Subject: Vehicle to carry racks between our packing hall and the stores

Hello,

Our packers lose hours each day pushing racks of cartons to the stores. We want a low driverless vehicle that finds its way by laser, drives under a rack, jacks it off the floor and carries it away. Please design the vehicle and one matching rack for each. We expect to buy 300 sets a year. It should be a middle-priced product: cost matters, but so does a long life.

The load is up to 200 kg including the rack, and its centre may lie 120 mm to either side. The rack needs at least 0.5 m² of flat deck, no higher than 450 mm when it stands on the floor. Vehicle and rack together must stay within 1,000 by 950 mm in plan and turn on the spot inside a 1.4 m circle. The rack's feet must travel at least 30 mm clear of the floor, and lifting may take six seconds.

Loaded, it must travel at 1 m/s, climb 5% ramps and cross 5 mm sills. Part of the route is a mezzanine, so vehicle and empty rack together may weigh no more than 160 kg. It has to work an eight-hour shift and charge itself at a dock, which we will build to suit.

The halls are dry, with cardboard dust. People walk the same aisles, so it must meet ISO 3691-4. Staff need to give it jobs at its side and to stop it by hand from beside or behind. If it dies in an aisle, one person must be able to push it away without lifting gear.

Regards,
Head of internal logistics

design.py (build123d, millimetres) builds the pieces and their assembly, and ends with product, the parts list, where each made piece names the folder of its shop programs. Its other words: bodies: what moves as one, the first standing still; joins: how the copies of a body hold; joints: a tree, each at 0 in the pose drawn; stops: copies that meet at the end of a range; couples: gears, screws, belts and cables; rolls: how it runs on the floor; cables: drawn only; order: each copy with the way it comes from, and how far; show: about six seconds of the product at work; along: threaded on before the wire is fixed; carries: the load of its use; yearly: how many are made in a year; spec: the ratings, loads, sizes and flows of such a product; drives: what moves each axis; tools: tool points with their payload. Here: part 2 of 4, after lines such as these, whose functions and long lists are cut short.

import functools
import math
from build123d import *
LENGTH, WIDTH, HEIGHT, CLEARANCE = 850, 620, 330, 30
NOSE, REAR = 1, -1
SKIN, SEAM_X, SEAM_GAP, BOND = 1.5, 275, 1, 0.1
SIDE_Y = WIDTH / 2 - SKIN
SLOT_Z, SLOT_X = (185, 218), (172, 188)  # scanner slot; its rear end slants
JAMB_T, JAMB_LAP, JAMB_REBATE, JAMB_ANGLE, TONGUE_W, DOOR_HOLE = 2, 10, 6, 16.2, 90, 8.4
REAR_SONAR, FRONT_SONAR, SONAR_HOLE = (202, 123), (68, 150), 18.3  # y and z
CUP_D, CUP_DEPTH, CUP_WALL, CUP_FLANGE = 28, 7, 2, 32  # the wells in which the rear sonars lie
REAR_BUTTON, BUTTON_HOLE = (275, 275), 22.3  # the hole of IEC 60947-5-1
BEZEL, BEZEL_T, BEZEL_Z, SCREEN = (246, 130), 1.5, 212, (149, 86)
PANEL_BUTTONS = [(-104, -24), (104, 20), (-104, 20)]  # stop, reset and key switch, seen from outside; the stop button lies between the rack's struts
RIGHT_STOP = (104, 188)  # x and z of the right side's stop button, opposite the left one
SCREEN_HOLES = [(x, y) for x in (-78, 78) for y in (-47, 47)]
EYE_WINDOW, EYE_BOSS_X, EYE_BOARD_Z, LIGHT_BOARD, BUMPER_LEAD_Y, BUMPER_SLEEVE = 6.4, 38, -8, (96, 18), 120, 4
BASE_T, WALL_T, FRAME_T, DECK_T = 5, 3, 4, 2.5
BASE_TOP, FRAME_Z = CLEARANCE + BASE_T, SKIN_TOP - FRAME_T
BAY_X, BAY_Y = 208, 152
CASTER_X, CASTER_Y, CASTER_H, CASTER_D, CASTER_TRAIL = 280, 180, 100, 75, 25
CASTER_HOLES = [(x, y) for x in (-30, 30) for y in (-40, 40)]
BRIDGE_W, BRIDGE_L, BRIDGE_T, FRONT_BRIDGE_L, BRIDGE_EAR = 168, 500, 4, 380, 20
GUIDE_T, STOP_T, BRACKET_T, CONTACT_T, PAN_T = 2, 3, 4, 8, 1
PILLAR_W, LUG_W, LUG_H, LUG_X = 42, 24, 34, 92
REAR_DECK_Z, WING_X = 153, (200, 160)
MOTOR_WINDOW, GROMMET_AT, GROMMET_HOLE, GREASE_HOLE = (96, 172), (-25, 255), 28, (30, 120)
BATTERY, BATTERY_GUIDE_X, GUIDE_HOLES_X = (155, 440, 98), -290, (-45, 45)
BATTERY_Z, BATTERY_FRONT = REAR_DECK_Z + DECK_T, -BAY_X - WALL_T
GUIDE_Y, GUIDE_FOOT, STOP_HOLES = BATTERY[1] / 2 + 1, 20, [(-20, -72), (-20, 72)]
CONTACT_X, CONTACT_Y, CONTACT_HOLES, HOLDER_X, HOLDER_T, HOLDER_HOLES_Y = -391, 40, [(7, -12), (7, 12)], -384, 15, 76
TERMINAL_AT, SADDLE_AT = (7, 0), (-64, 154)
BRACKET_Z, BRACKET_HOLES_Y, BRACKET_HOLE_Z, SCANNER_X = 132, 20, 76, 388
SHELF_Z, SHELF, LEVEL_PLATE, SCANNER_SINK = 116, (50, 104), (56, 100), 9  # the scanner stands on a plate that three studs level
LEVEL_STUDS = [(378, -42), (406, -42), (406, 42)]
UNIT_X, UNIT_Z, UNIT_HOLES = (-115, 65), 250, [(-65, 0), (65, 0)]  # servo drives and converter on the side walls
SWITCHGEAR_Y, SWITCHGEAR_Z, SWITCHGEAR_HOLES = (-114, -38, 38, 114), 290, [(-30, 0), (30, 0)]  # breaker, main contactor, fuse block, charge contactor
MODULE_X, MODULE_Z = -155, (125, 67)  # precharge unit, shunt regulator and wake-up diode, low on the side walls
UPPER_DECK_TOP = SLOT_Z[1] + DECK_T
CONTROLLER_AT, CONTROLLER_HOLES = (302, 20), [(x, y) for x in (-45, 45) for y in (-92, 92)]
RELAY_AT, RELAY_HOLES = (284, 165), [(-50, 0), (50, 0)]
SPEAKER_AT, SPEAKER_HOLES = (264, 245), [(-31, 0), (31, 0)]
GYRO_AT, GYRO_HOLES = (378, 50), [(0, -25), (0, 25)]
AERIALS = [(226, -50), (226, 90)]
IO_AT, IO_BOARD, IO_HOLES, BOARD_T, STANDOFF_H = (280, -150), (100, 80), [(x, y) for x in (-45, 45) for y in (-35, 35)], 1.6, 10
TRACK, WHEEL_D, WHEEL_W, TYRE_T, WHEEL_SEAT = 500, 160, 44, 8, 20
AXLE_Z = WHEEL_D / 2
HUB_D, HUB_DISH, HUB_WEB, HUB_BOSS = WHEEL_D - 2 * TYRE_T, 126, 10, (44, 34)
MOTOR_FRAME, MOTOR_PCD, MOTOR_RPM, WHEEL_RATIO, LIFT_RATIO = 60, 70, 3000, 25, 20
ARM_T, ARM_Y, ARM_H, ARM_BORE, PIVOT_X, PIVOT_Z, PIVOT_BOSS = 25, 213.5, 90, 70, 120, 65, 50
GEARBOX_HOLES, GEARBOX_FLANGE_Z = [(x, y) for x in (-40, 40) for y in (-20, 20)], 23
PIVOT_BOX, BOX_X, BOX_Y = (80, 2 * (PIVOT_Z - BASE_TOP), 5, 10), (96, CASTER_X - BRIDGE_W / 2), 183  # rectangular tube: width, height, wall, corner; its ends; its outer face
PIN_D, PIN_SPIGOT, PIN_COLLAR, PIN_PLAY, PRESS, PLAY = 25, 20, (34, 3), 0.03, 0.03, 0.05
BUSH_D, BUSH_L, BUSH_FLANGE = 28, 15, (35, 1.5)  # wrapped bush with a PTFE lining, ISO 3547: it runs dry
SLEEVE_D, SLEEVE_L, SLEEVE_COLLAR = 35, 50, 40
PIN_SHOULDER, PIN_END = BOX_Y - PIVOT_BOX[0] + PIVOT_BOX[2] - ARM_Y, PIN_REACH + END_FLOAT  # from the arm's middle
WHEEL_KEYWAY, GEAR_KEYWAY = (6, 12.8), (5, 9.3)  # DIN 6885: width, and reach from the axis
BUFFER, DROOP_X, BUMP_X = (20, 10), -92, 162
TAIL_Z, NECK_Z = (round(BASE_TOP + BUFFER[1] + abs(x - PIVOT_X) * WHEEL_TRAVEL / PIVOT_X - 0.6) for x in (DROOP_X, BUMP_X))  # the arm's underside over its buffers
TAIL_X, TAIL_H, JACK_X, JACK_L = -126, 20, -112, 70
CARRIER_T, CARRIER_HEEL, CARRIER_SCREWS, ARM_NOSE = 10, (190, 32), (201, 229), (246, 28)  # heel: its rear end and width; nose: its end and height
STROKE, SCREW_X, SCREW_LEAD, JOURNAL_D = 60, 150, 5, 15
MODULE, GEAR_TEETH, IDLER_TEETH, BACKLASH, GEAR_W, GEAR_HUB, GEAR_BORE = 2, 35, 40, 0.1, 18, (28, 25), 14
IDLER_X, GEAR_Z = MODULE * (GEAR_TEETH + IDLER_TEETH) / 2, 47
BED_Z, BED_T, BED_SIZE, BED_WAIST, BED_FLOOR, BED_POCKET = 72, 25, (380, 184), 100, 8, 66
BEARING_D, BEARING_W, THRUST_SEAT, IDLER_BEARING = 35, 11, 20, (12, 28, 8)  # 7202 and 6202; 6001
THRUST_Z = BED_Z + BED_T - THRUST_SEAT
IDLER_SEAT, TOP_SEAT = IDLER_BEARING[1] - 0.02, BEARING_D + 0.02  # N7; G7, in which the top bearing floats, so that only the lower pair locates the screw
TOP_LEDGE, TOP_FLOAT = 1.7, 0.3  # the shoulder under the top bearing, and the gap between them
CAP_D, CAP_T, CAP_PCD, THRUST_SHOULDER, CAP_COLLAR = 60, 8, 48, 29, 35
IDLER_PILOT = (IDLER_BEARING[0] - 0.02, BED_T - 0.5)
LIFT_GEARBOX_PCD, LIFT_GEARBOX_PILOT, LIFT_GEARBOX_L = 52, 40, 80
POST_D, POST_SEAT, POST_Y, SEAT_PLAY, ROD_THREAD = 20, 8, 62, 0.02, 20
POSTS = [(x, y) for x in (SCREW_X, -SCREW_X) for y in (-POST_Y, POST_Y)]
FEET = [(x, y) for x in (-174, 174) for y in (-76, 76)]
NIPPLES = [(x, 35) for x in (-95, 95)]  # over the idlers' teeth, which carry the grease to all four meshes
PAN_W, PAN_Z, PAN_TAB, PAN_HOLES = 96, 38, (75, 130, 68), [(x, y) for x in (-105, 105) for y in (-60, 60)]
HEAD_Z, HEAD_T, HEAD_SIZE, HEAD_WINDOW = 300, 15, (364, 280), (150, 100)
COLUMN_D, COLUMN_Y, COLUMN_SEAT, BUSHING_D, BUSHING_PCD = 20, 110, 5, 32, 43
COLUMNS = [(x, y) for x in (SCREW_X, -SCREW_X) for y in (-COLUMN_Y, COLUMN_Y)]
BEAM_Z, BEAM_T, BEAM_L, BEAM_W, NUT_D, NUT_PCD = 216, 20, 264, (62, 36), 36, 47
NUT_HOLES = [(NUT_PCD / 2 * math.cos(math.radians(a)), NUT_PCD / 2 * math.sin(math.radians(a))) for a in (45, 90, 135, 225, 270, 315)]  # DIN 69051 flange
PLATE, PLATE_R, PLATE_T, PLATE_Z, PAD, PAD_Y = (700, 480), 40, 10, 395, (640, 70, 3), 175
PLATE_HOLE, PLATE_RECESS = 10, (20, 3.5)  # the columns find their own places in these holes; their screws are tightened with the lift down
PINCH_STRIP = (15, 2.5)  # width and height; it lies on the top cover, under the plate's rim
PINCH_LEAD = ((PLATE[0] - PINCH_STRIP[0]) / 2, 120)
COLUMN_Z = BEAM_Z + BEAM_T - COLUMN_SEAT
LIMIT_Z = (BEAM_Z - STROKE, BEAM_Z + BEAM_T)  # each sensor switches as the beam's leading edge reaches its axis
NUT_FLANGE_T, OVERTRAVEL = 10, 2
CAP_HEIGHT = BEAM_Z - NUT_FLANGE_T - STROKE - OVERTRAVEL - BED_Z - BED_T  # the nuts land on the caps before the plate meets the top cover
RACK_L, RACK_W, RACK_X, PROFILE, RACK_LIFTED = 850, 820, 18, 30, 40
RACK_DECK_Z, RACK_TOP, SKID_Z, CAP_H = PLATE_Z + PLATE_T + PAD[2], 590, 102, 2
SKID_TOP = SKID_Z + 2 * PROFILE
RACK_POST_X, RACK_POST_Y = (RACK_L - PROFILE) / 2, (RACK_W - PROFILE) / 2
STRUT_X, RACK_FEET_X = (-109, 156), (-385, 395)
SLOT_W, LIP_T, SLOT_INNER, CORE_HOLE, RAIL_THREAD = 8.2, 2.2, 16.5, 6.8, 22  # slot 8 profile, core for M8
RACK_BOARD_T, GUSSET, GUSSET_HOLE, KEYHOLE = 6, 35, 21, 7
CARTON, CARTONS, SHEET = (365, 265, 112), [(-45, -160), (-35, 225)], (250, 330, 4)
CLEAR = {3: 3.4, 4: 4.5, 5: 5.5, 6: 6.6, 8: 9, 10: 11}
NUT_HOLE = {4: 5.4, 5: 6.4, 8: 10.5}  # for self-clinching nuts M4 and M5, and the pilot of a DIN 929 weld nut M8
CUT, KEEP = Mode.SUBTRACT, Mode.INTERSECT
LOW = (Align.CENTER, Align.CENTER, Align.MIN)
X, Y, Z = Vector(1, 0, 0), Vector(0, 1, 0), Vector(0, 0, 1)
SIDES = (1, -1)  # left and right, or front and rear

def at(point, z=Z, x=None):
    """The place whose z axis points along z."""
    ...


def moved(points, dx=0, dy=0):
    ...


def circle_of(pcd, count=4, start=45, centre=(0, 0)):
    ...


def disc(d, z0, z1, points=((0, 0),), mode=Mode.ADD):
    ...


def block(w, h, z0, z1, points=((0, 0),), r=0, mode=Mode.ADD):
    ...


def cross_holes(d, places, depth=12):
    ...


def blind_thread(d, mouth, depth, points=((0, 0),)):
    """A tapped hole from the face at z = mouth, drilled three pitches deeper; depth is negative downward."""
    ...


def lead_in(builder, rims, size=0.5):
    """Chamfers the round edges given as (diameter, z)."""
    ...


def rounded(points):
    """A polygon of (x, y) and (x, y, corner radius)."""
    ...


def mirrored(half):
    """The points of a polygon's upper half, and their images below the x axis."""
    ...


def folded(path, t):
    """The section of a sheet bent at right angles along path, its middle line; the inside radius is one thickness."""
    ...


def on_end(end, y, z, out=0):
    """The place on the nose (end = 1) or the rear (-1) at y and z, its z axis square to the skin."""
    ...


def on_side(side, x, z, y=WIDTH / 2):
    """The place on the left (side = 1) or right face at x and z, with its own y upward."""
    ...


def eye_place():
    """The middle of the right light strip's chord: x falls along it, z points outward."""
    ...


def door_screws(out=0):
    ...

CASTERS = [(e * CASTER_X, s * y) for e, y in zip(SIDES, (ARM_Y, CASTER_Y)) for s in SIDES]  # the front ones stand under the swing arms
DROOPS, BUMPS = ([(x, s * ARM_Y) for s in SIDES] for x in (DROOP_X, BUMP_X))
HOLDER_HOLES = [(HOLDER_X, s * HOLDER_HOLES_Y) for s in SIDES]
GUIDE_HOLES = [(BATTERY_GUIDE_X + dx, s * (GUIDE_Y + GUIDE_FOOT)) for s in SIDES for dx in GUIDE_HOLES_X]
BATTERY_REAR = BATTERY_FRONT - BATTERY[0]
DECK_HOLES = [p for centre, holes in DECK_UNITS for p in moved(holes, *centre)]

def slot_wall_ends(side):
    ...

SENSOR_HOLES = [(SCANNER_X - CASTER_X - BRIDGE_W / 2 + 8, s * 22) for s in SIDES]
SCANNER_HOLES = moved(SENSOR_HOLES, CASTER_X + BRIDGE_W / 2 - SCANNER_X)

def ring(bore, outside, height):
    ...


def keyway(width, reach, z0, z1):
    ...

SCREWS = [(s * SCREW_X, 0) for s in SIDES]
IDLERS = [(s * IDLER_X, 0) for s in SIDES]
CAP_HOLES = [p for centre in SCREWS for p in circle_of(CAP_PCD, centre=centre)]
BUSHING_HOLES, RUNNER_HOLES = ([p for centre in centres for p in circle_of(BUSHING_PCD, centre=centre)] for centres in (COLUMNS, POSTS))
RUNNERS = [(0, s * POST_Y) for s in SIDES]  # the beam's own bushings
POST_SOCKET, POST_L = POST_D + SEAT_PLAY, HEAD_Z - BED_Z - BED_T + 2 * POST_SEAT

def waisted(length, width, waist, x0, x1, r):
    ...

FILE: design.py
def make_lift_bed():
    with BuildPart() as bed:
        extrude(waisted(*BED_SIZE, BED_WAIST, 45, 75, 12), BED_T, dir=Z)
        disc(BED_POCKET, BED_FLOOR, BED_T, mode=CUT)
        disc(LIFT_GEARBOX_PILOT, 0, BED_T, mode=CUT)
        disc(CLEAR[5], 0, BED_T, circle_of(LIFT_GEARBOX_PCD), CUT)
        disc(BEARING_D, BED_T - THRUST_SEAT, BED_T, SCREWS, CUT)
        disc(THRUST_SHOULDER, 0, BED_T, SCREWS, CUT)
        disc(IDLER_BEARING[0], 0, BED_T, IDLERS, CUT)
        disc(POST_SOCKET, BED_T - POST_SEAT, BED_T, POSTS, CUT)
        lead_in(bed, [(BEARING_D, BED_T), (POST_SOCKET, BED_T), (IDLER_BEARING[0], 0)])
        disc(CLEAR[8], 0, BED_T, POSTS + FEET, CUT)
        disc(6, 0, BED_T, NIPPLES, CUT)
        blind_thread(5, BED_T, -12, CAP_HOLES)
        blind_thread(4, 0, 10, PAN_HOLES)
    return bed.part


def make_lift_head():
    with BuildPart() as head:
        extrude(waisted(*HEAD_SIZE, 184, 100, 120, 24), HEAD_T, dir=Z)
        block(*HEAD_WINDOW, 0, HEAD_T, r=20, mode=CUT)
        disc(TOP_SEAT, TOP_LEDGE, HEAD_T, SCREWS, CUT)
        disc(TOP_SEAT - 3, 0, HEAD_T, SCREWS, CUT)
        disc(BUSHING_D, 0, HEAD_T, COLUMNS, CUT)
        disc(POST_SOCKET, 0, POST_SEAT, POSTS, CUT)
        lead_in(head, [(TOP_SEAT, HEAD_T), (BUSHING_D, HEAD_T), (POST_SOCKET, 0)])
        disc(CLEAR[8], 0, HEAD_T, POSTS, CUT)
        disc(5, 0, HEAD_T, BUSHING_HOLES, CUT)
    return head.part


def guide_rod(d, length):
    """A length of hardened and ground shafting, tapped M8 at both ends."""
    with BuildPart() as rod:
        disc(d, 0, length)
        lead_in(rod, [(d, 0), (d, length)], 1)
        blind_thread(8, 0, ROD_THREAD)
        blind_thread(8, length, -ROD_THREAD)
    return rod.part


def make_lift_post():
    return guide_rod(POST_D, POST_L)


def make_lift_foot():
    height = BED_Z - BASE_TOP
    with BuildPart() as foot:
        disc(POST_D, 0, height)
        lead_in(foot, [(POST_D, 0), (POST_D, height)])
        disc(8, 0, height, mode=CUT)
    return foot.part


def make_bearing_cap():
    proud = 2 * BEARING_W - THRUST_SEAT
    with BuildPart() as cap:
        disc(CAP_D, 0, CAP_T)
        disc(CAP_COLLAR, CAP_T, CAP_HEIGHT)
        disc(BEARING_D + 0.1, 0, proud, mode=CUT)
        disc(THRUST_SHOULDER, 0, CAP_HEIGHT, mode=CUT)
        lead_in(cap, [(CAP_D, CAP_T), (CAP_COLLAR, CAP_HEIGHT)])
        disc(CLEAR[5], 0, CAP_T, circle_of(CAP_PCD), CUT)
    return cap.part


def make_gear_spacer():
    return ring(JOURNAL_D + 0.1, 20, THRUST_Z - GEAR_Z - GEAR_HUB[1])


def involute_teeth(teeth):
    """A 20 degree spur gear with a tooth on +x."""
    pitch = MODULE * teeth / 2
    base, tip, root = pitch * math.cos(math.radians(20)), pitch + MODULE, pitch - 1.25 * MODULE
    involute = lambda r: math.tan(math.acos(min(base / r, 1))) - math.acos(min(base / r, 1))
    half = lambda r: (math.pi * MODULE / 2 - BACKLASH) / (2 * pitch) + involute(pitch) - involute(r)
    polar = lambda r, a: (r * math.cos(a), r * math.sin(a))
    radii = [root + (tip - root) * k / 5 for k in range(6)]
    step, edges = 2 * math.pi / teeth, []
    for a in (k * step for k in range(teeth)):
        up, down = [polar(r, a - half(r)) for r in radii], [polar(r, a + half(r)) for r in radii[::-1]]
        edges += [Edge.make_spline([Vector(p) for p in up]), Edge.make_three_point_arc(up[-1], polar(tip, a), down[0]), Edge.make_spline([Vector(p) for p in down]),
                  Edge.make_three_point_arc(down[-1], polar(root, a + step / 2), polar(root, a + step - half(root)))]
    return Face(Wire(edges))


def make_spur_gear():
    with BuildPart() as gear:
        extrude(involute_teeth(GEAR_TEETH), GEAR_W, dir=Z)
        disc(GEAR_HUB[0], 0, GEAR_HUB[1])
        disc(GEAR_BORE, 0, GEAR_HUB[1], mode=CUT)
        lead_in(gear, [GEAR_HUB, (GEAR_BORE, GEAR_HUB[1])])
        keyway(*GEAR_KEYWAY, 0, GEAR_HUB[1])
    return gear.part


def make_idler_gear():
    with BuildPart() as gear:
        extrude(involute_teeth(IDLER_TEETH), GEAR_W, dir=Z)
        disc(IDLER_SEAT, 0, 2 * IDLER_BEARING[2], mode=CUT)
        disc(24, 0, GEAR_W, mode=CUT)
        lead_in(gear, [(IDLER_SEAT, 0)])
    return gear.part


def make_idler_shaft():
    """z = 0 is the bed's underside."""
    d, collar = IDLER_BEARING[0], GEAR_Z + 2 * IDLER_BEARING[2] - BED_Z
    end = GEAR_Z + 0.3 - BED_Z
    with BuildPart() as shaft:
        disc(IDLER_PILOT[0], 0, IDLER_PILOT[1])
        disc(16, collar, 0)
        disc(d, end, collar)
        lead_in(shaft, [IDLER_PILOT, (d, end)])
        blind_thread(6, IDLER_PILOT[1], -12)
        blind_thread(6, end, 12)
    return shaft.part


def make_lift_beam():
    seats = [(0, s * COLUMN_Y) for s in SIDES]
    half = [(BEAM_W[1] / 2, BEAM_L / 2, 4), (BEAM_W[0] / 2, POST_Y + BUSHING_D / 2, 20)]
    with BuildPart() as beam:
        extrude(rounded(mirrored(half) + [(-x, y, r) for x, y, r in mirrored(half)[::-1]]), BEAM_T, dir=Z)
        disc(NUT_D, 0, BEAM_T, mode=CUT)
        disc(BUSHING_D, 0, BEAM_T, RUNNERS, CUT)
        disc(COLUMN_D + SEAT_PLAY, BEAM_T - COLUMN_SEAT, BEAM_T, seats, CUT)
        lead_in(beam, [(NUT_D, BEAM_T), (BUSHING_D, BEAM_T), (COLUMN_D + SEAT_PLAY, BEAM_T)])
        disc(5, 0, BEAM_T, [p for centre in RUNNERS for p in circle_of(BUSHING_PCD, centre=centre)], CUT)
        disc(CLEAR[8], 0, BEAM_T, seats, CUT)
        disc(6, 0, BEAM_T, NUT_HOLES, CUT)
    return beam.part


def make_column():
    return guide_rod(COLUMN_D, PLATE_Z - COLUMN_Z)


def make_gear_pan():
    """Closed at both ends, it keeps the grease on the gears; z = 0 is the bed's underside."""
    t, y, floor = PAN_T, (PAN_W - PAN_T) / 2, PAN_Z - BED_Z + PAN_T / 2
    (inner, outer, reach), x = PAN_TAB, BED_SIZE[0] / 2
    with BuildPart() as pan:
        extrude(Plane.YZ * folded([(-reach, -t / 2), (-y, -t / 2), (-y, floor), (y, floor), (y, -t / 2), (reach, -t / 2)], t), x - 2 * t, both=True)
        block(2 * inner, WIDTH, -4, 0, mode=CUT)
        block(x, WIDTH, -4, 0, [(s * (outer + x / 2), 0) for s in SIDES], mode=CUT)
        extrude(Plane.XZ * folded([(-x - t / 2, -t), (-x - t / 2, floor), (x + t / 2, floor), (x + t / 2, -t)], t), y - 2.5 * t, both=True)
        disc(CLEAR[4], -t, 0, PAN_HOLES, CUT)
    return pan.part


def make_lift_plate():
    with BuildPart() as plate:
        block(*PLATE, 0, PLATE_T, r=PLATE_R)
        disc(PLATE_HOLE, 0, PLATE_T, COLUMNS, CUT)
        disc(PLATE_RECESS[0], PLATE_T - PLATE_RECESS[1], PLATE_T, COLUMNS, CUT)
    return plate.part


def make_lift_pad():
    with BuildPart() as pad:
        block(PAD[0], PAD[1], 0, PAD[2])
    return pad.part


# ================================================================ rack
def profile_outline(cells):
    """The corners of a slotted profile of 30 x 30 (cells = 1) or 30 x 60, which is the taller along y."""
    h, mouth, wide = PROFILE / 2, SLOT_W / 2, SLOT_INNER / 2
    flank = [(mouth, 0), (mouth, LIP_T), (wide, LIP_T), (wide, 4.8), (4, 9)]
    slot = [(-u, v) for u, v in flank] + flank[::-1]
    points = []
    for k in range(4):
        count, depth = (cells, h) if k % 2 == 0 else (1, h * cells)
        side = [(-h * count + 1, 0), *[(u + PROFILE * (n - (count - 1) / 2), v) for n in range(count) for u, v in slot], (h * count - 1, 0)]
        c, s = round(math.cos(k * math.pi / 2)), round(math.sin(k * math.pi / 2))
        points += [((depth - v) * c - u * s, (depth - v) * s + u * c) for u, v in side]
    return points


def profile_cores(cells):
    return [(0, PROFILE * (n - (cells - 1) / 2)) for n in range(cells)]


SKID_VOID = [(-9, -4), (9, -4), (9, 4), (-9, 4)]


def profile(length, tapped=(), keyholes=(), cells=1):
    """A length along z. tapped: the ends with an M8 thread; keyholes: (z, direction) of the holes that let a key reach a screw."""
    with BuildPart() as bar:
        extrude(rounded(profile_outline(cells)), length, dir=Z)
        disc(CORE_HOLE, 0, length, profile_cores(cells), CUT)
        if cells > 1:
            extrude(rounded(SKID_VOID), length, dir=Z, mode=CUT)
        for z in tapped:
            disc(8, z, z + (-RAIL_THREAD if z else RAIL_THREAD), mode=CUT)
        if keyholes:
            cross_holes(KEYHOLE, [at((0, 0, z), way) for z, way in keyholes], 2 * PROFILE)
    return bar.part


LONG_RAIL, CROSS_RAIL = RACK_L - 2 * PROFILE, RACK_W - 2 * PROFILE
RAIL_Z = (RACK_DECK_Z + PROFILE / 2, RACK_TOP - PROFILE / 2, RACK_DECK_Z + 1.5 * PROFILE + RACK_BOARD_T)  # under the deck, at the top, and on the deck's edge, where they hold low cartons


def post_keyholes(z0):
    return [(z - z0, way) for z in RAIL_Z for way in (X, Y)]


def make_front_post():
    return profile(RACK_TOP - SKID_TOP, [0], post_keyholes(SKID_TOP))


def make_rear_post():
    return profile(RACK_TOP - RACK_DECK_Z, [], post_keyholes(RACK_DECK_Z))


def make_strut():
    return profile(RACK_DECK_Z - SKID_TOP, [0, RACK_DECK_Z - SKID_TOP])


def make_long_rail():
    return profile(LONG_RAIL, [0, LONG_RAIL])


def make_cross_rail():
    return profile(CROSS_RAIL, [0, CROSS_RAIL])


def make_deck_side_rail():
    return profile(LONG_RAIL, [0, LONG_RAIL], [(LONG_RAIL / 2 + x, Y) for x in STRUT_X])


def make_deck_end_rail():
    return profile(CROSS_RAIL, [0, CROSS_RAIL], [(CROSS_RAIL / 2 + s * PAD_Y, X) for s in SIDES])


def make_skid():
    return profile(RACK_L, [], [(RACK_L / 2 + x, Y) for x in (*STRUT_X, RACK_POST_X)], 2)


def make_rack_board():
    with BuildPart() as board:
        block(2 * RACK_POST_X - 10, 2 * RACK_POST_Y - 10, 0, RACK_BOARD_T)
        block(PROFILE + 2, PROFILE + 2, 0, RACK_BOARD_T, [(e * RACK_POST_X, s * RACK_POST_Y) for e in SIDES for s in SIDES], 4, CUT)
    return board.part


# ================================================================ bought parts, to catalogue sizes
CAP_HEADS, BUTTON_HEADS = {3: 5.5, 4: 7, 5: 8.5, 6: 10, 8: 13}, {3: 5.7, 4: 7.6, 5: 9.5, 6: 10.5, 8: 14, 10: 17.5}


def revolved(points):
    """Adds the solid of revolution of (diameter, z) points."""
    revolve(Plane.XZ * rounded([(d / 2, z) for d, z in points]), Axis.Z)


def hexagon(across, z0, z1, mode=Mode.ADD):
    with BuildSketch(Plane.XY.offset(z0)) as sketch:
        RegularPolygon(across / 2, 6, major_radius=False)
    extrude(sketch.sketch, z1 - z0, dir=Z, mode=mode)


@functools.cache
def screw(name):
    """ISO 4762, 7380 and 10642 screws and the pan-head tapping screw, by name."""
    kind, size = name.split()
    d, length = (float(v) for v in size.lstrip("M").split("x"))
    tip, key = min(0.12 * d, 0.6), {3: 2, 4: 2.5, 5: 3, 6: 4, 8: 5, 10: 6}.get(d, 1.5)
    shank = [(0, -length), (d - 2 * tip, -length), (d, tip - length)]
    if kind == "ISO4762":
        top, key, head = d, key + (1 if d > 4 else 0.5), [(d, 0), (CAP_HEADS[d], 0), (CAP_HEADS[d], 0.9 * d), (0.9 * CAP_HEADS[d], d)]
    elif kind == "ISO7380":
        top, w = 0.55 * d, BUTTON_HEADS[d]
        head = [(d, 0), (w, 0), (w, 0.15 * top), (0.9 * w, 0.4 * top), (0.42 * w + 0.1 * d, top)]
    elif kind == "ISO10642":
        top, head = 0, [(d, -0.62 * d), (2.2375 * d, 0)]
    else:
        top, shank, head = 2.4, [(0, -length), (0.6, -length), (d, 2.3 - length)], [(d, 0), (5.5, 0), (5.5, 1.4), (3.6, 2.4)]
    with BuildPart() as part:
        revolved([*shank, *head, (0, top)])
        hexagon(key, top - 0.35 * d, top, CUT)
    return part.part


def nut(d, across, height):
    with BuildPart() as part:
        hexagon(across, 0, height)
        disc(d, 0, height, mode=CUT)
    return part.part


def make_pivot_bush():
    with BuildPart() as bush:
        disc(BUSH_FLANGE[0], 0, BUSH_FLANGE[1])
        disc(BUSH_D, -BUSH_L, 0)
        disc(PIN_D + 0.02, -BUSH_L, BUSH_FLANGE[1], mode=CUT)
        lead_in(bush, [(BUSH_D, -BUSH_L)])
    return bush.part


def make_jack_screw():
    """A hexagon bolt M10 in the swing arm's tail. Screwed down onto the base plate, it lifts the wheel off the floor, so that a dead vehicle rolls on its casters."""
    with BuildPart() as bolt:
        hexagon(16, 0, 6.4)
        disc(10, -JACK_L, 0)
    return bolt.part


def make_buffer():
    """Rubber on a stud M6."""
    with BuildPart() as buffer:
        disc(BUFFER[0], 0, BUFFER[1])
        disc(6, -6, 0)
    return buffer.part


def make_grease_nipple():
    """DIN 71412 C, M6; its head points to +y."""
    with BuildPart() as nipple:
        disc(6, -5.5, 0)
        hexagon(9, 0, 12)
        cross_plug(6.5, 14, (0, 0, 8), Y)
    return nipple.part


def sheet_nut(d, outside, height):
    """A weld nut (M8) or a self-clinching nut on z = 0, with its pilot down in the sheet's hole."""
    with BuildPart() as part:
        hexagon(outside, 0, height) if d == 8 else disc(outside, 0, height)
        disc(NUT_HOLE[d] - 0.1 * (d == 8), -0.9, 0)
        disc(d, -0.9, height, mode=CUT)
    return part.part


def key_bar(width, length):
    """DIN 6885 A along z from 0, its height along x about the middle."""
    with BuildPart() as part:
        with BuildSketch(Plane.YZ):
            with Locations((0, length / 2)):
                SlotOverall(length, width, rotation=90)
        extrude(amount=width / 2, both=True)
    return part.part


def key_place(keyway, z):
    return Pos(keyway[1] - 0.3 - keyway[0] / 2, 0, z)


def keyseat(keyway, z, length):
    add(key_place(keyway, z) * key_bar(keyway[0], length), mode=CUT)


def cross_plug(d, length, point, way):
    with Locations(at(point, way)):
        Cylinder(d / 2, length, align=LOW)


# The servo motor and both gearboxes have z = 0 at the motor's flange, with the shaft along +z.
MOTOR_HOLES = circle_of(MOTOR_PCD)
MOTOR_PLUG_Z, BRAKE_PLUG_Z, ENCODER_PLUG_Z, PLUG_REACH = -58, -82, -107, 42
CLAMP_SCREW = at((11.5, 4, 8.5), Y)


def motor_section(z0, z1):
    block(MOTOR_FRAME, MOTOR_FRAME, z0, z1, r=3)
    block(14, 14, z0, z1, [(x * 26, y * 26) for x in SIDES for y in SIDES], 5, CUT)


def make_motor_stator():
    with BuildPart() as stator:
        motor_section(-68, -8)
        block(MOTOR_FRAME, MOTOR_FRAME, -8, 0, r=3)
        disc(50, 0, 3)
        disc(31, -64.1, -11.9, mode=CUT)
        disc(14.1, -68, 3, mode=CUT)
        disc(CLEAR[5], -8, 0, MOTOR_HOLES, CUT)
        cross_plug(16, 12, (0, MOTOR_FRAME / 2, MOTOR_PLUG_Z), Y)
    return stator.part


def make_motor_brake():
    with BuildPart() as brake:
        motor_section(-96, -68)
        disc(14.1, -96, -68, mode=CUT)
        cross_plug(12, 12, (0, MOTOR_FRAME / 2, BRAKE_PLUG_Z), Y)
    return brake.part


def make_motor_encoder():
    with BuildPart() as encoder:
        motor_section(-118, -96)
        disc(14.1, -112, -96, mode=CUT)
        cross_plug(14, 12, (0, MOTOR_FRAME / 2, ENCODER_PLUG_Z), Y)
    return encoder.part


def make_motor_rotor():
    with BuildPart() as rotor:
        disc(14, -110, 30)
        disc(30, -64, -12)
    return rotor.part


def make_gearbox_input():
    """Clamping hub and sun shaft."""
    with BuildPart() as sun:
        disc(35, 4, 13)
        disc(26, 13, 33)
        disc(12, 33, 46)
        disc(14, 4, 31, mode=CUT)
        block(20, 1.5, 4, 31, [(10, 0)], mode=CUT)
        cross_holes(4, [CLAMP_SCREW], 30)
        cross_holes(CLEAR[4], [CLAMP_SCREW], 8)
        cross_holes(7.5, [CLAMP_SCREW * Pos(0, 0, 10)], 20)
    return sun.part


def gearbox_room(shaft, z):
    for d, z0, z1 in ((50, 0, 3.2), (16, 3, 4), (36, 3.9, 13.2), (26.1, 3.9, 33.1), (13, 33, 36), (44.1, 35.9, 62.1), (shaft + 0.1, 62, z)):
        disc(d, z0, z1, mode=CUT)
    disc(5, 0, 11, MOTOR_HOLES, CUT)
    cross_holes(8, [CLAMP_SCREW * Pos(0, 0, 20)], 40)


def make_wheel_gearbox():
    with BuildPart() as case:
        block(MOTOR_FRAME, MOTOR_FRAME, 0, 13, r=3)
        block(96, 76, 13, GEARBOX_FLANGE_Z, r=14)
        disc(ARM_BORE - PLAY, GEARBOX_FLANGE_Z, 79)
        lead_in(case, [(ARM_BORE - PLAY, 79)], 2)
        disc(CLEAR[6], 13, GEARBOX_FLANGE_Z, GEARBOX_HOLES, CUT)
        gearbox_room(25, 79)
    return case.part


def make_lift_gearbox():
    with BuildPart() as case:
        block(MOTOR_FRAME, MOTOR_FRAME, 0, 25, r=3)
        disc(MOTOR_FRAME - 0.5, 25, LIFT_GEARBOX_L)
        disc(LIFT_GEARBOX_PILOT - PLAY, LIFT_GEARBOX_L, LIFT_GEARBOX_L + 3)
        disc(5, LIFT_GEARBOX_L - 10, LIFT_GEARBOX_L, circle_of(LIFT_GEARBOX_PCD), CUT)
        gearbox_room(17, LIFT_GEARBOX_L + 3)
    return case.part


WHEEL_MOTOR_Y = ARM_Y - ARM_T / 2 - GEARBOX_FLANGE_Z
WHEEL_SHOULDER = TRACK / 2 + HUB_WEB - WHEEL_MOTOR_Y
WHEEL_SHAFT_END = TRACK / 2 + HUB_BOSS[1] - 0.5 - WHEEL_MOTOR_Y
LIFT_MOTOR_Z = BED_Z + BED_FLOOR + LIFT_GEARBOX_L
LIFT_SHOULDER, LIFT_SHAFT_END = LIFT_MOTOR_Z - GEAR_Z - GEAR_HUB[1], LIFT_MOTOR_Z - GEAR_Z - 0.5
KEY_L = 18


def gearbox_output(collar, shoulder, d, end, keyway, thread):
    """Planet carrier and keyed shaft."""
    with BuildPart() as shaft:
        disc(44, 36, 62)
        disc(collar, 62, shoulder)
        disc(d, shoulder, end)
        lead_in(shaft, [(d, end)])
        disc(13, 36, 47, mode=CUT)
        disc(thread, end - 2.5 * thread, end, mode=CUT)
        keyseat(keyway, shoulder + 3, KEY_L)
    return shaft.part


def make_wheel_shaft():
    return gearbox_output(25, WHEEL_SHOULDER, WHEEL_SEAT, WHEEL_SHAFT_END, WHEEL_KEYWAY, 8)


def make_lift_shaft():
    return gearbox_output(17, LIFT_SHOULDER, GEAR_BORE, LIFT_SHAFT_END, GEAR_KEYWAY, 6)


TOP_BEARING_Z = HEAD_Z + TOP_LEDGE + TOP_FLOAT
SCREW_ENDS = (GEAR_Z + 0.5, TOP_BEARING_Z + BEARING_W - 0.3)


def make_ball_screw():
    """z as on the vehicle."""
    with BuildPart() as spindle:
        disc(GEAR_BORE, SCREW_ENDS[0], BED_Z + 0.5)
        disc(JOURNAL_D, BED_Z + 0.5, SCREW_ENDS[1])
        disc(20, THRUST_Z + 2 * BEARING_W, TOP_BEARING_Z)
        lead_in(spindle, [(GEAR_BORE, SCREW_ENDS[0]), (JOURNAL_D, SCREW_ENDS[1])])
        disc(6, SCREW_ENDS[0], SCREW_ENDS[0] + 15, mode=CUT)
        disc(6, SCREW_ENDS[1] - 15, SCREW_ENDS[1], mode=CUT)
        keyseat(GEAR_KEYWAY, GEAR_Z + 4, KEY_L)
    return spindle.part


def make_ball_nut():
    with BuildPart() as part:
        disc(58, -NUT_FLANGE_T, 0)
        block(44, 60, -NUT_FLANGE_T, 0, mode=KEEP)
        disc(NUT_D - PLAY, 0, 41)
        disc(20.05, -NUT_FLANGE_T, 41, mode=CUT)
        disc(CLEAR[6], -NUT_FLANGE_T, 0, NUT_HOLES, CUT)
    return part.part


def make_ball_bushing():
    with BuildPart() as bushing:
        disc(54, 0, 8)
        disc(BUSHING_D - 0.02, -72, 0)
        disc(COLUMN_D + 0.04, -72, 8, mode=CUT)
        disc(CLEAR[5], 0, 8, circle_of(BUSHING_PCD), CUT)
        disc(9, 3, 8, circle_of(BUSHING_PCD), CUT)
    return bushing.part


def make_caster_plate():
    """z = 0 is the mounting face."""
    with BuildPart() as plate:
        block(80, 100, -4, 0, r=8)
        disc(CLEAR[8], -4, 0, CASTER_HOLES, CUT)
        disc(20, -12.1, -4)
        disc(36, -15, -12.1)
    return plate.part


def make_caster_fork():
    axle = CASTER_D / 2 - CASTER_H
    with BuildPart() as fork:
        disc(62, -20, -4)
        extrude(Plane.XZ * rounded([(-30, -20), (-CASTER_TRAIL - 14, axle - 14, 10), (-CASTER_TRAIL + 12, axle - 14, 10), (26, -20)]), 5, both=True)
        disc(20.1, -12, -4, mode=CUT)
        disc(36.2, -15.2, -12, mode=CUT)
        cross_holes(12.1, [at((-CASTER_TRAIL, 0, axle), Y)])
    return fork.part


def make_caster_wheel():
    """Twin wheels on their axle, along z."""
    with BuildPart() as wheel:
        for s in SIDES:
            disc(CASTER_D, s * 7, s * 28)
        fillet(wheel.edges().filter_by(GeomType.CIRCLE), 3)
        disc(12, -7, 7)
        for s in SIDES:
            disc(20, s * 5.1, s * 7)
            disc(54, s * 24, s * 28, mode=CUT)
    return wheel.part


def eared(size, height, ears, holes, r=2):
    """Adds a case on its mounting plate, which takes M4 screws."""
    block(*ears, 0, 3, r=3)
    block(*size, 3, height, r=r)
    disc(CLEAR[4], 0, 3, holes, CUT)


def make_servo_drive():
    with BuildPart() as drive:
        eared((116, 80), 34, (140, 80), UNIT_HOLES)
        block(3, 60, 30, 34, [(x, 0) for x in range(-45, 46, 10)], mode=CUT)
        block(22, 10, 10, 26, [(x, -45) for x in (-40, -10, 20)])  # supply, motor and encoder plugs
        block(18, 10, 10, 26, [(x, 45) for x in (-30, 0, 30)])  # CAN in and out; between them 24 V for the logic, quick stop and two torque-off inputs
    return drive.part


def make_converter():
    with BuildPart() as converter:
        eared((116, 64), 32, (140, 64), UNIT_HOLES)
        block(100, 3, 26, 32, [(0, y) for y in range(-24, 25, 8)], mode=CUT)
        block(22, 10, 10, 26, [(x, 37) for x in (-30, 30)])
    return converter.part


def make_contactor():
    with BuildPart() as contactor:
        block(72, 24, 0, 3, r=6)
        disc(46, 3, 48)
        disc(10, 48, 56, [(-12, 0), (12, 0)])
        block(10, 8, 48, 54, [(0, 15)])
        disc(CLEAR[4], 0, 3, SWITCHGEAR_HOLES, CUT)
    return contactor.part


def make_breaker():
    with BuildPart() as breaker:
        eared((48, 56), 48, (72, 30), SWITCHGEAR_HOLES)
        disc(10, 48, 56, [(x, y) for x in (-14, 14) for y in (-18, 18)])
        block(22, 8, 48, 62, r=2)
    return breaker.part


def make_fuse_block():
    with BuildPart() as fuses:
        eared((48, 56), 48, (72, 30), SWITCHGEAR_HOLES)
        disc(10, 48, 56, [(x, 18) for x in (-16, 0, 16)])  # switched plus, permanent plus, minus
        block(4, 19, 48, 54, [(x, 0) for x in range(-18, 19, 9)])  # blade fuses
        block(8, 12, 48, 56, [(x, -18) for x in range(-18, 19, 9)])  # a two-pole plug for each branch
    return fuses.part


def power_module(height):
    """A small aluminium-cased unit that sheds its heat into the wall."""
    with BuildPart() as module:
        eared((48, 36), height, (72, 24), SWITCHGEAR_HOLES)
        block(40, 12, height, height + 10)
    return module.part


def make_cable_saddle():
    """Self-adhesive; cables run through it along x."""
    with BuildPart() as saddle:
        block(20, 22, 0, 2, r=2)
        block(6, 26, 2, 30)
        block(6, 22, 4, 28, mode=CUT)
    return saddle.part


def make_pinch_strip():
    """Sends the lift up again when the plate presses a finger onto it."""
    w, h = PINCH_STRIP
    with BuildPart() as strip:
        block(*PLATE, 0, h, r=PLATE_R)
        block(PLATE[0] - 2 * w, PLATE[1] - 2 * w, 0, h, r=PLATE_R - w, mode=CUT)
        disc(7, -4, 0, [PINCH_LEAD])
    return strip.part


def make_battery():
    length, width, height = BATTERY
    with BuildPart() as battery:
        block(length, width, 0, height, r=5)
        fillet(battery.edges().group_by(Axis.Z)[-1], 3)
        block(24, 36, height, height + 18, [(-60, -170)], 2)  # power plug
        block(16, 16, height, height + 14, [(-60, y) for y in (146, 170)], 2)  # plugs of the management board: on-off input and CAN
        for y in (-50, 50):
            cross_plug(8, 22, (-length / 2, y, 62), -X)
        cross_plug(8, 108, (-length / 2 - 20, -54, 62), Y)
    return battery.part


def make_controller():
    with BuildPart() as controller:
        eared((126, 168), 56, (126, 198), CONTROLLER_HOLES, 4)
        block(4, 168, 46, 56, [(x, 0) for x in range(-50, 51, 10)], mode=CUT)
        block(14, 8, 22, 36, [(x, s * 88) for x in (-28, -9, 9, 28) for s in SIDES])
    return controller.part


def make_safety_relay():
    with BuildPart() as relay:
        eared((84, 45), 52, (112, 24), RELAY_HOLES)
        block(76, 12, 52, 62, [(0, s * 14) for s in SIDES])
    return relay.part


def make_speaker():
    with BuildPart() as speaker:
        block(72, 16, 0, 3, r=5)
        disc(50, 0, 14)
        disc(28, 14, 26)
        disc(44, 0, 5, mode=CUT)
        disc(CLEAR[4], 0, 3, SPEAKER_HOLES, CUT)
    return speaker.part


def make_gyro():
    with BuildPart() as gyro:
        eared((24, 36), 16, (24, 60), GYRO_HOLES)
    return gyro.part


def make_aerial():
    with BuildPart() as aerial:
        disc(11, -22, 0)
        fillet(aerial.edges().sort_by(Axis.Z)[0], 4)
        disc(6, 0, 8)
    return aerial.part


def make_scanner():
    """The scan plane is 62 above its foot."""
    with BuildPart() as scanner:
        block(60, 60, 0, 44, r=5)
        revolved([(0, 44), (57, 44), (57, 54), (50, 80), (44, 84), (0, 84)])
        disc(4, 0, 9, SCANNER_HOLES, CUT)
        for x in (-20, -4):
            cross_plug(12, 10, (x, 30, 14), Y)
    return scanner.part


def make_dock_sensor():
    """Hangs under the rear bracket, and shares its origin."""
    with BuildPart() as sensor:
        block(34, 72, -40, -4, [(38, 0)], 3)
        disc(4, -13, -4, SENSOR_HOLES, CUT)
    return sensor.part


def make_touch_panel():
    """z = 0 lies against the inside of the side panel."""
    with BuildPart() as panel:
        block(166, 104, -7, 0, r=3)
        block(SCREEN[0] - 1, SCREEN[1] - 1, 0, SKIN + BEZEL_T, r=2)
        block(146, 84, -26, -7, r=3)
        disc(3, -7, 0, SCREEN_HOLES, CUT)
    return panel.part


def panel_device(thread, bezel, face, length, square=False):
    """A button or sensor for a round hole; z = 0 is the panel's face."""
    with BuildPart() as device:
        block(bezel, bezel, 0, 2, r=3) if square else disc(bezel, 0, 2)
        disc(face[0], 2, face[1])
        fillet(device.edges().sort_by(Axis.Z)[-1], 0.8)
        disc(thread, -16, 0)
        disc(thread - 3, -length, -16)
    return device.part


def make_limit_switch():
    """z = 0 is the sensing face."""
    with BuildPart() as switch:
        disc(12, 0, 42)
        disc(9, 42, 50)
    return switch.part


def make_grommet():
    with BuildPart() as grommet:
        disc(GROMMET_HOLE, 0, WALL_T)
        disc(GROMMET_HOLE + 3, -2, 0)
        disc(GROMMET_HOLE + 3, WALL_T, WALL_T + 2)
        disc(GROMMET_HOLE - 6, -2, WALL_T + 2, mode=CUT)
    return grommet.part


GUSSET_SPOTS = [at((GUSSET_HOLE, 0, 0), Z, X), at((0, 0, GUSSET_HOLE), X, Z)]


def make_gusset():
    """Corner bracket in the corner between +x and +z."""
    with BuildPart() as gusset:
        extrude(Plane.XZ * rounded([(0, 0), (GUSSET, 0), (GUSSET, 4), (4, GUSSET), (0, GUSSET)]), 14, both=True)
        block(GUSSET, 22, 4, 2 * GUSSET, [(4 + GUSSET / 2, 0)], mode=CUT)
        cross_holes(CLEAR[5], GUSSET_SPOTS)
    return gusset.part


def make_hammer_nut():
    """z = 0 is the profile's face; the slot runs along x."""
    with BuildPart() as part:
        disc(15.5, -LIP_T - 2.5, -LIP_T)
        block(7.8, 16, -LIP_T - 2.5, -LIP_T, mode=KEEP)
        disc(7.8, -LIP_T, -0.3)
        disc(5, -LIP_T - 2.5, 0, mode=CUT)
    return part.part


def end_cap(cells):
    with BuildPart() as cap:
        block(PROFILE, PROFILE * cells, 0, CAP_H, r=2)
        disc(CORE_HOLE + 0.08, -8, 0, profile_cores(cells))
    return cap.part


def make_slot_nut():
    """z = 0 bears on the slot's lips; it lies along x."""
    with BuildPart() as part:
        extrude(Plane.YZ * rounded([(-7.8, 0), (7.8, 0), (7.8, 2.4), (4, 6), (-4, 6), (-7.8, 2.4)]), 10, both=True)
        disc(8, 0, 6, mode=CUT)
    return part.part


FOOT_H = SKID_Z + LIP_T + 6 - RACK_LIFTED


def make_levelling_foot():
    with BuildPart() as foot:
        revolved([(0, 0), (32, 0), (32, 5), (14, 14), (8, 14), (8, FOOT_H), (0, FOOT_H)])
        hexagon(12, 14, 20)
    return foot.part


def make_carton():
    with BuildPart() as carton:
        block(CARTON[0], CARTON[1], 0, CARTON[2], r=3)
        block(CARTON[0] + 4, CARTON[1] + 4, CARTON[2] - 22, CARTON[2], r=4)
    return carton.part


def make_folder():
    with BuildPart() as folder:
        block(SHEET[0], SHEET[1], 0, SHEET[2], r=6)
    return folder.part


# ================================================================ where each copy stands
def up(points, z):
    return [Pos(x, y, z) for x, y in points]


def down(points, z):
    return [at((x, y, z), -Z) for x, y in points]


def on(frames, points=((0, 0),), z=0, flip=False):
    """The places at points and height z in each of the frames."""
    return [f * p for f in frames for p in (down if flip else up)(points, z)]


def upright(x, y):
    """For a plate drawn with x as on the vehicle and y its height: its face z = 0 at y, its thickness toward -y."""
    return at((x, y, 0), -Y, X)


def both_sides(x, outer, t):
    return [upright(x, outer), upright(x, t - outer)]


def on_rack(x, y, z, way=Z, across=None):
    return at((RACK_X + x, y, z), way, across)


HERE = [Location()]
WHEEL_MOTORS = [on_side(s, 0, AXLE_Z, WHEEL_MOTOR_Y) for s in SIDES]
LIFT_MOTOR = [at((0, 0, LIFT_MOTOR_Z), -Z, X)]
MOTORS = WHEEL_MOTORS + LIFT_MOTOR
WHEELS = [on_side(s, 0, AXLE_Z, TRACK / 2) for s in SIDES]
PIVOTS = [on_side(s, PIVOT_X, PIVOT_Z, ARM_Y) for s in SIDES]
JACKS = [(JACK_X, s * ARM_Y) for s in SIDES]
SPINDLES = [Pos(x, y, 0) * Rot(0, 0, 180) for x, y in SCREWS]
GEAR_AXES = [Location(), *SPINDLES]
CASTER_TOPS = up(CASTERS, CASTER_H)
BEAMS = up(SCREWS, BEAM_Z)
BRACKETS = [at((e * (CASTER_X + BRIDGE_W / 2), 0, z), Z, X * e) for e, z in zip(SIDES, (SHELF_Z, BRACKET_Z))]
WALL_UNITS = [on_side(s, x, UNIT_Z, BAY_Y + WALL_T) for x in UNIT_X for s in SIDES]  # left drive, right drive, converter, lift drive
MODULES = [on_side(s, MODULE_X, MODULE_Z[k], BAY_Y + WALL_T) for s, k in ((1, 0), (1, 1), (-1, 0))]  # precharge unit, wake-up diode, shunt regulator
MODULE_H = 20
SWITCHGEAR = [at((BATTERY_FRONT, y, SWITCHGEAR_Z), -X, -Y) for y in SWITCHGEAR_Y]
CONTACTS = up([(CONTACT_X, s * CONTACT_Y) for s in SIDES], BASE_TOP + HOLDER_T)
PANEL = [on_side(1, 0, BEZEL_Z)]
PANEL_SPOTS = on(PANEL, PANEL_BUTTONS, BEZEL_T)
REAR_BUTTONS = [on_end(REAR, s * REAR_BUTTON[0], REAR_BUTTON[1]) for s in SIDES]
RIGHT_SPOT = [on_side(-1, *RIGHT_STOP)]
SONARS = [on_end(e, s * y, z, out) for e, (y, z), out in zip(SIDES, (FRONT_SONAR, REAR_SONAR), (0, -CUP_DEPTH)) for s in SIDES]
EYE = Plane(eye_place())
LIGHT_BOARDS = [at(Vector(p.X, s * p.Y, p.Z), (EYE.z_dir.X, s * EYE.z_dir.Y, 0), Vector(EYE.x_dir.X, s * EYE.x_dir.Y, EYE.x_dir.Z) * s)
                for s in (-1, 1) for p in [EYE.origin + EYE.z_dir * (EYE_BOARD_Z - BOARD_T)]]
LIMIT_FACE = BEAM_L / 2 + 2  # half the sensors' range; set by their threads
IO_Z = SLOT_Z[1] + STANDOFF_H
RAIL_X0, RAIL_Y0, POST_YS = -LONG_RAIL / 2, -CROSS_RAIL / 2, [s * RACK_POST_Y for s in SIDES]
STRUTS = [(x, y) for y in POST_YS for x in STRUT_X]
RACK_FEET = [(x, y) for y in POST_YS for x in RACK_FEET_X]
BOARD_TOP = RACK_DECK_Z + PROFILE + RACK_BOARD_T


def end_screws(bars, length, ends=(0, 1)):
    """Button heads that slide into the slot of the profile that each bar butts against."""
    return [bar * (Pos(0, 0, length + LIP_T) if end else at((0, 0, -LIP_T), -Z)) for bar in bars for end in ends]


def gussets(y):
    """One side's corner brackets."""
    h = PROFILE / 2
    rows = [(x + s * h, RACK_DECK_Z, s, -1) for x in STRUT_X for s in SIDES] + [(x + h, SKID_TOP, 1, 1) for x in STRUT_X]
    rows += [(RACK_POST_X - h, RACK_DECK_Z, -1, -1), (h - RACK_POST_X, RACK_TOP - PROFILE, 1, -1)]
    return [on_rack(x, y, z, Z * dz, X * dx) for x, z, dx, dz in rows]


GUSSETS = [row for y in POST_YS for row in gussets(y)]
PLACES = {
    "Base plate": [Pos(0, 0, CLEARANCE)],
    "Front bridge": [Pos(CASTER_X, 0, BASE_TOP)],
    "Caster bridge": [at((-CASTER_X, 0, BASE_TOP), Z, -X)],

    "Pivot box": [at((sum(BOX_X) / 2, s * (BOX_Y - PIVOT_BOX[0] / 2), BASE_TOP + PIVOT_BOX[1] / 2), X, Y * s) for s in SIDES],
    "Weld nut": on(CASTER_TOPS[2:], CASTER_HOLES, BRIDGE_T) + on(door_screws(-SKIN - JAMB_T - 0.03), flip=True),
    "Side wall": both_sides(0, BAY_Y + WALL_T, WALL_T),
    "Bulkhead": [at((e * BAY_X, 0, 0), X * e, Y * e) for e in SIDES],
    "Rear pillar": both_sides(-SEAM_X, SIDE_Y, FRAME_T),
    "Lower pillar": both_sides(SEAM_X, SIDE_Y, FRAME_T),
    "Upper pillar": both_sides(SEAM_X, SIDE_Y, FRAME_T),
    "Panel lug": both_sides(LUG_X, SIDE_Y, FRAME_T) + both_sides(-LUG_X, SIDE_Y, FRAME_T),
    "Battery deck": [Pos(0, 0, REAR_DECK_Z)],
    "Slot floor": [Pos(0, 0, SLOT_Z[0] - DECK_T)],
    "Slot roof": [Pos(0, 0, SLOT_Z[1])],
    "Slot wall": [at((a + b) / 2, (b - a).cross(Z).normalized(), (b - a).normalized()) * Pos(0, 0, -WALL_T / 2) for a, b in map(slot_wall_ends, SIDES)],
    "Top frame": [Pos(0, 0, FRAME_Z)],
    "Clinch nut": on(WALL_UNITS[::2] + WALL_UNITS[1::2], UNIT_HOLES, -WALL_T, True) + on(MODULES + SWITCHGEAR, SWITCHGEAR_HOLES, -WALL_T, True) + down(DECK_HOLES, SLOT_Z[1]),
    "Battery nut": down(GUIDE_HOLES + moved(STOP_HOLES, BATTERY_REAR), REAR_DECK_Z),
    "Standoff": up(moved(IO_HOLES, *IO_AT), SLOT_Z[1]),
    "Caster plate": CASTER_TOPS,
    "Caster fork": CASTER_TOPS,
    "Caster wheel": [at((x - CASTER_TRAIL, y, CASTER_D / 2), Y) for x, y in CASTERS],
    "Caster screw": on(CASTER_TOPS, CASTER_HOLES, -4, True),
    "Swing arm": [at((0, s * ARM_Y, AXLE_Z), -Y, X) for s in SIDES],
    "Pivot sleeve": PIVOTS, "Pivot pin": PIVOTS,
    "Pivot bush": [p * q for p in PIVOTS for q in (Pos(0, 0, SLEEVE_L / 2), at((0, 0, -SLEEVE_L / 2), -Z))],
    "Pivot washer": on(PIVOTS, z=PIN_SHOULDER - PIVOT_BOX[2], flip=True) + on(PIVOTS, z=PIN_END),
    "Pivot screw": on(PIVOTS, z=PIN_SHOULDER - PIVOT_BOX[2] - 3, flip=True) + on(PIVOTS, z=PIN_END + 3),
    "Caster carrier": CASTER_TOPS[:2],
    "Carrier screw": down([(x, s * ARM_Y) for s in SIDES for x in CARRIER_SCREWS], CASTER_H),
    "Large washer": on(WHEELS, z=HUB_BOSS[1]),
    "Shaft screw": on(WHEELS, z=HUB_BOSS[1] + 3),
    "Base screw": down(FEET, CLEARANCE),
    "Motor": MOTORS, "Motor brake": MOTORS, "Motor encoder": MOTORS, "Motor rotor": MOTORS,
    "Motor screw": on(MOTORS, MOTOR_HOLES, -8, True),
    "Clamp screw": [m * CLAMP_SCREW for m in MOTORS],
    "Wheel gearbox": WHEEL_MOTORS, "Wheel gearbox input": WHEEL_MOTORS, "Wheel gearbox output": WHEEL_MOTORS,
    "Wheel gearbox screw": on(WHEEL_MOTORS, GEARBOX_HOLES, 13, True),
    "Wheel key": [m * key_place(WHEEL_KEYWAY, WHEEL_SHOULDER + 3) for m in WHEEL_MOTORS],
    "Wheel hub": WHEELS, "Tyre": WHEELS,
    "Droop buffer": up(DROOPS, BASE_TOP),
    "Bump buffer": up(BUMPS, BASE_TOP),
    "Jack screw": up(JACKS, TAIL_Z + JACK_L),
    "Jack nut": up(JACKS, TAIL_Z + TAIL_H),
    "Lift bed": [Pos(0, 0, BED_Z)],
    "Lift foot": up(FEET, BASE_TOP),
    "Bed screw": up(FEET, BED_Z + BED_T) + down(POSTS, BED_Z),
    "Lift post": up(POSTS, BED_Z + BED_T - POST_SEAT),
    "Grease nipple": up(NIPPLES, BED_Z + BED_T),
    "Lift head": [Pos(0, 0, HEAD_Z)],
    "Head screw": up(POSTS, HEAD_Z + HEAD_T),
    "Lift gearbox": LIFT_MOTOR, "Lift gearbox input": LIFT_MOTOR, "Lift gearbox output": LIFT_MOTOR,
    "Lift gearbox screw": down(circle_of(LIFT_GEARBOX_PCD), BED_Z),
    "Thrust bearing inner": [Pos(x, y, THRUST_Z + k * BEARING_W) for x, y in SCREWS for k in (0, 1)],
    "Bearing cap": up(SCREWS, BED_Z + BED_T),
    "Cap screw": up(CAP_HOLES, BED_Z + BED_T + CAP_T),
    "Ball screw": SPINDLES, "Ball nut": BEAMS, "Lift beam": BEAMS,
    "Nut screw": on(BEAMS, NUT_HOLES, -NUT_FLANGE_T, True),
    "Column": up(COLUMNS, COLUMN_Z),
    "Column screw": down(COLUMNS, BEAM_Z),
    "Gear spacer": up(SCREWS, GEAR_Z + GEAR_HUB[1]),
    "Spur gear": on(GEAR_AXES, z=GEAR_Z),
    "Gear key": [axis * key_place(GEAR_KEYWAY, GEAR_Z + 4) for axis in GEAR_AXES],
    "Idler shaft": up(IDLERS, BED_Z),
    "Idler gear": [Pos(x, y, GEAR_Z) * Rot(0, 0, 180 / IDLER_TEETH * (x > 0)) for x, y in IDLERS],
    "Idler bearing inner": [Pos(x, y, GEAR_Z + k * IDLER_BEARING[2]) for x, y in IDLERS for k in (0, 1)],
    "Top bearing inner": up(SCREWS, TOP_BEARING_Z),
    "End washer": down([(0, 0), *SCREWS, *IDLERS], GEAR_Z) + up(SCREWS, TOP_BEARING_Z + BEARING_W) + up(IDLERS, BED_Z + BED_T),
    "End screw": down([(0, 0), *SCREWS, *IDLERS], GEAR_Z - 3) + up(SCREWS, TOP_BEARING_Z + BEARING_W + 3) + up(IDLERS, BED_Z + BED_T + 3),
    "Gear pan": [Pos(0, 0, BED_Z)],
    "Pan screw": down(PAN_HOLES, BED_Z - PAN_T),
    "Ball bushing": up(COLUMNS, HEAD_Z + HEAD_T) + up(POSTS, BEAM_Z + BEAM_T),
    "Bushing screw": up(BUSHING_HOLES, HEAD_Z + HEAD_T + 3) + up(RUNNER_HOLES, BEAM_Z + BEAM_T + 3),
    "Lift plate": [Pos(0, 0, PLATE_Z)],
    "Lift pad": up([(0, s * PAD_Y) for s in SIDES], PLATE_Z + PLATE_T),
    "Plate washer": up(COLUMNS, PLATE_Z + PLATE_T - PLATE_RECESS[1]),
    "Plate screw": up(COLUMNS, PLATE_Z + PLATE_T - PLATE_RECESS[1] + 1.6),
    "Limit switch": [on_side(-1, SCREW_X, z, LIMIT_FACE) for z in LIMIT_Z],
    "Limit switch nut": [on_side(-1, SCREW_X, z, BAY_Y + WALL_T) for z in LIMIT_Z],
    "Grommet": [on_side(-1, *GROMMET_AT, BAY_Y)],
    "Servo drive": [WALL_UNITS[k] for k in (0, 1, 3)],
    "Converter": WALL_UNITS[2:3],
    "Main breaker": SWITCHGEAR[:1],
    "Contactor": SWITCHGEAR[1::2],
    "Fuse block": SWITCHGEAR[2:3],
    "Precharge unit": MODULES[:1], "Wake-up diode": MODULES[1:2], "Shunt regulator": MODULES[2:],
    "Cable saddle": [on_side(s, *SADDLE_AT, BAY_Y + WALL_T + BOND) for s in SIDES],
    "Controller": up([CONTROLLER_AT], UPPER_DECK_TOP),
    "Safety relay": up([RELAY_AT], UPPER_DECK_TOP),
    "Speaker": up([SPEAKER_AT], UPPER_DECK_TOP),
    "Gyro": up([GYRO_AT], UPPER_DECK_TOP),
    "Unit screw": on(WALL_UNITS, UNIT_HOLES, 3) + on(MODULES + SWITCHGEAR, SWITCHGEAR_HOLES, 3) + up(DECK_HOLES, UPPER_DECK_TOP + 3),
    "Aerial": up(AERIALS, SLOT_Z[1]),
    "Aerial nut": up(AERIALS, UPPER_DECK_TOP),
    "IO board": up([IO_AT], IO_Z),
    "Board screw": up(moved(IO_HOLES, *IO_AT), IO_Z + BOARD_T),
    "Scanner bracket": BRACKETS[:1], "Sensor bracket": BRACKETS[1:],
    "Levelling plate": [Pos(SCANNER_X, 0, BRACKET_Z - BRACKET_T)],
    "Levelling stud": down(LEVEL_STUDS, SHELF_Z - BRACKET_T),
    "Levelling nut": down(LEVEL_STUDS, BRACKET_Z - BRACKET_T) + up(LEVEL_STUDS, BRACKET_Z),
    "Scanner screw": down(moved(SCANNER_HOLES, SCANNER_X), BRACKET_Z - BRACKET_T),
    "Scanner": [Pos(SCANNER_X, 0, BRACKET_Z)],
    "Dock sensor": BRACKETS[1:],
    "Sensor screw": on(BRACKETS[1:], SENSOR_HOLES),
    "Bracket screw": [at((e * (CASTER_X + BRIDGE_W / 2 + BRACKET_T), s * BRACKET_HOLES_Y, BRACKET_HOLE_Z), X * e) for e in SIDES for s in SIDES],
    "Contact holder": [Pos(HOLDER_X, 0, BASE_TOP)],
    "Charging contact": CONTACTS,
    "Contact screw": on(CONTACTS, CONTACT_HOLES, CONTACT_T),
    "Terminal screw": on(CONTACTS, [TERMINAL_AT], CONTACT_T),
    "Holder screw": up(HOLDER_HOLES, BASE_TOP + HOLDER_T),
    "Battery": [Pos(BATTERY_FRONT - BATTERY[0] / 2, 0, BATTERY_Z)],
    "Battery guide": [at((BATTERY_GUIDE_X, s * GUIDE_Y, BATTERY_Z), Z, X * s) for s in SIDES],
    "Battery stop": [Pos(BATTERY_REAR, 0, BATTERY_Z)],
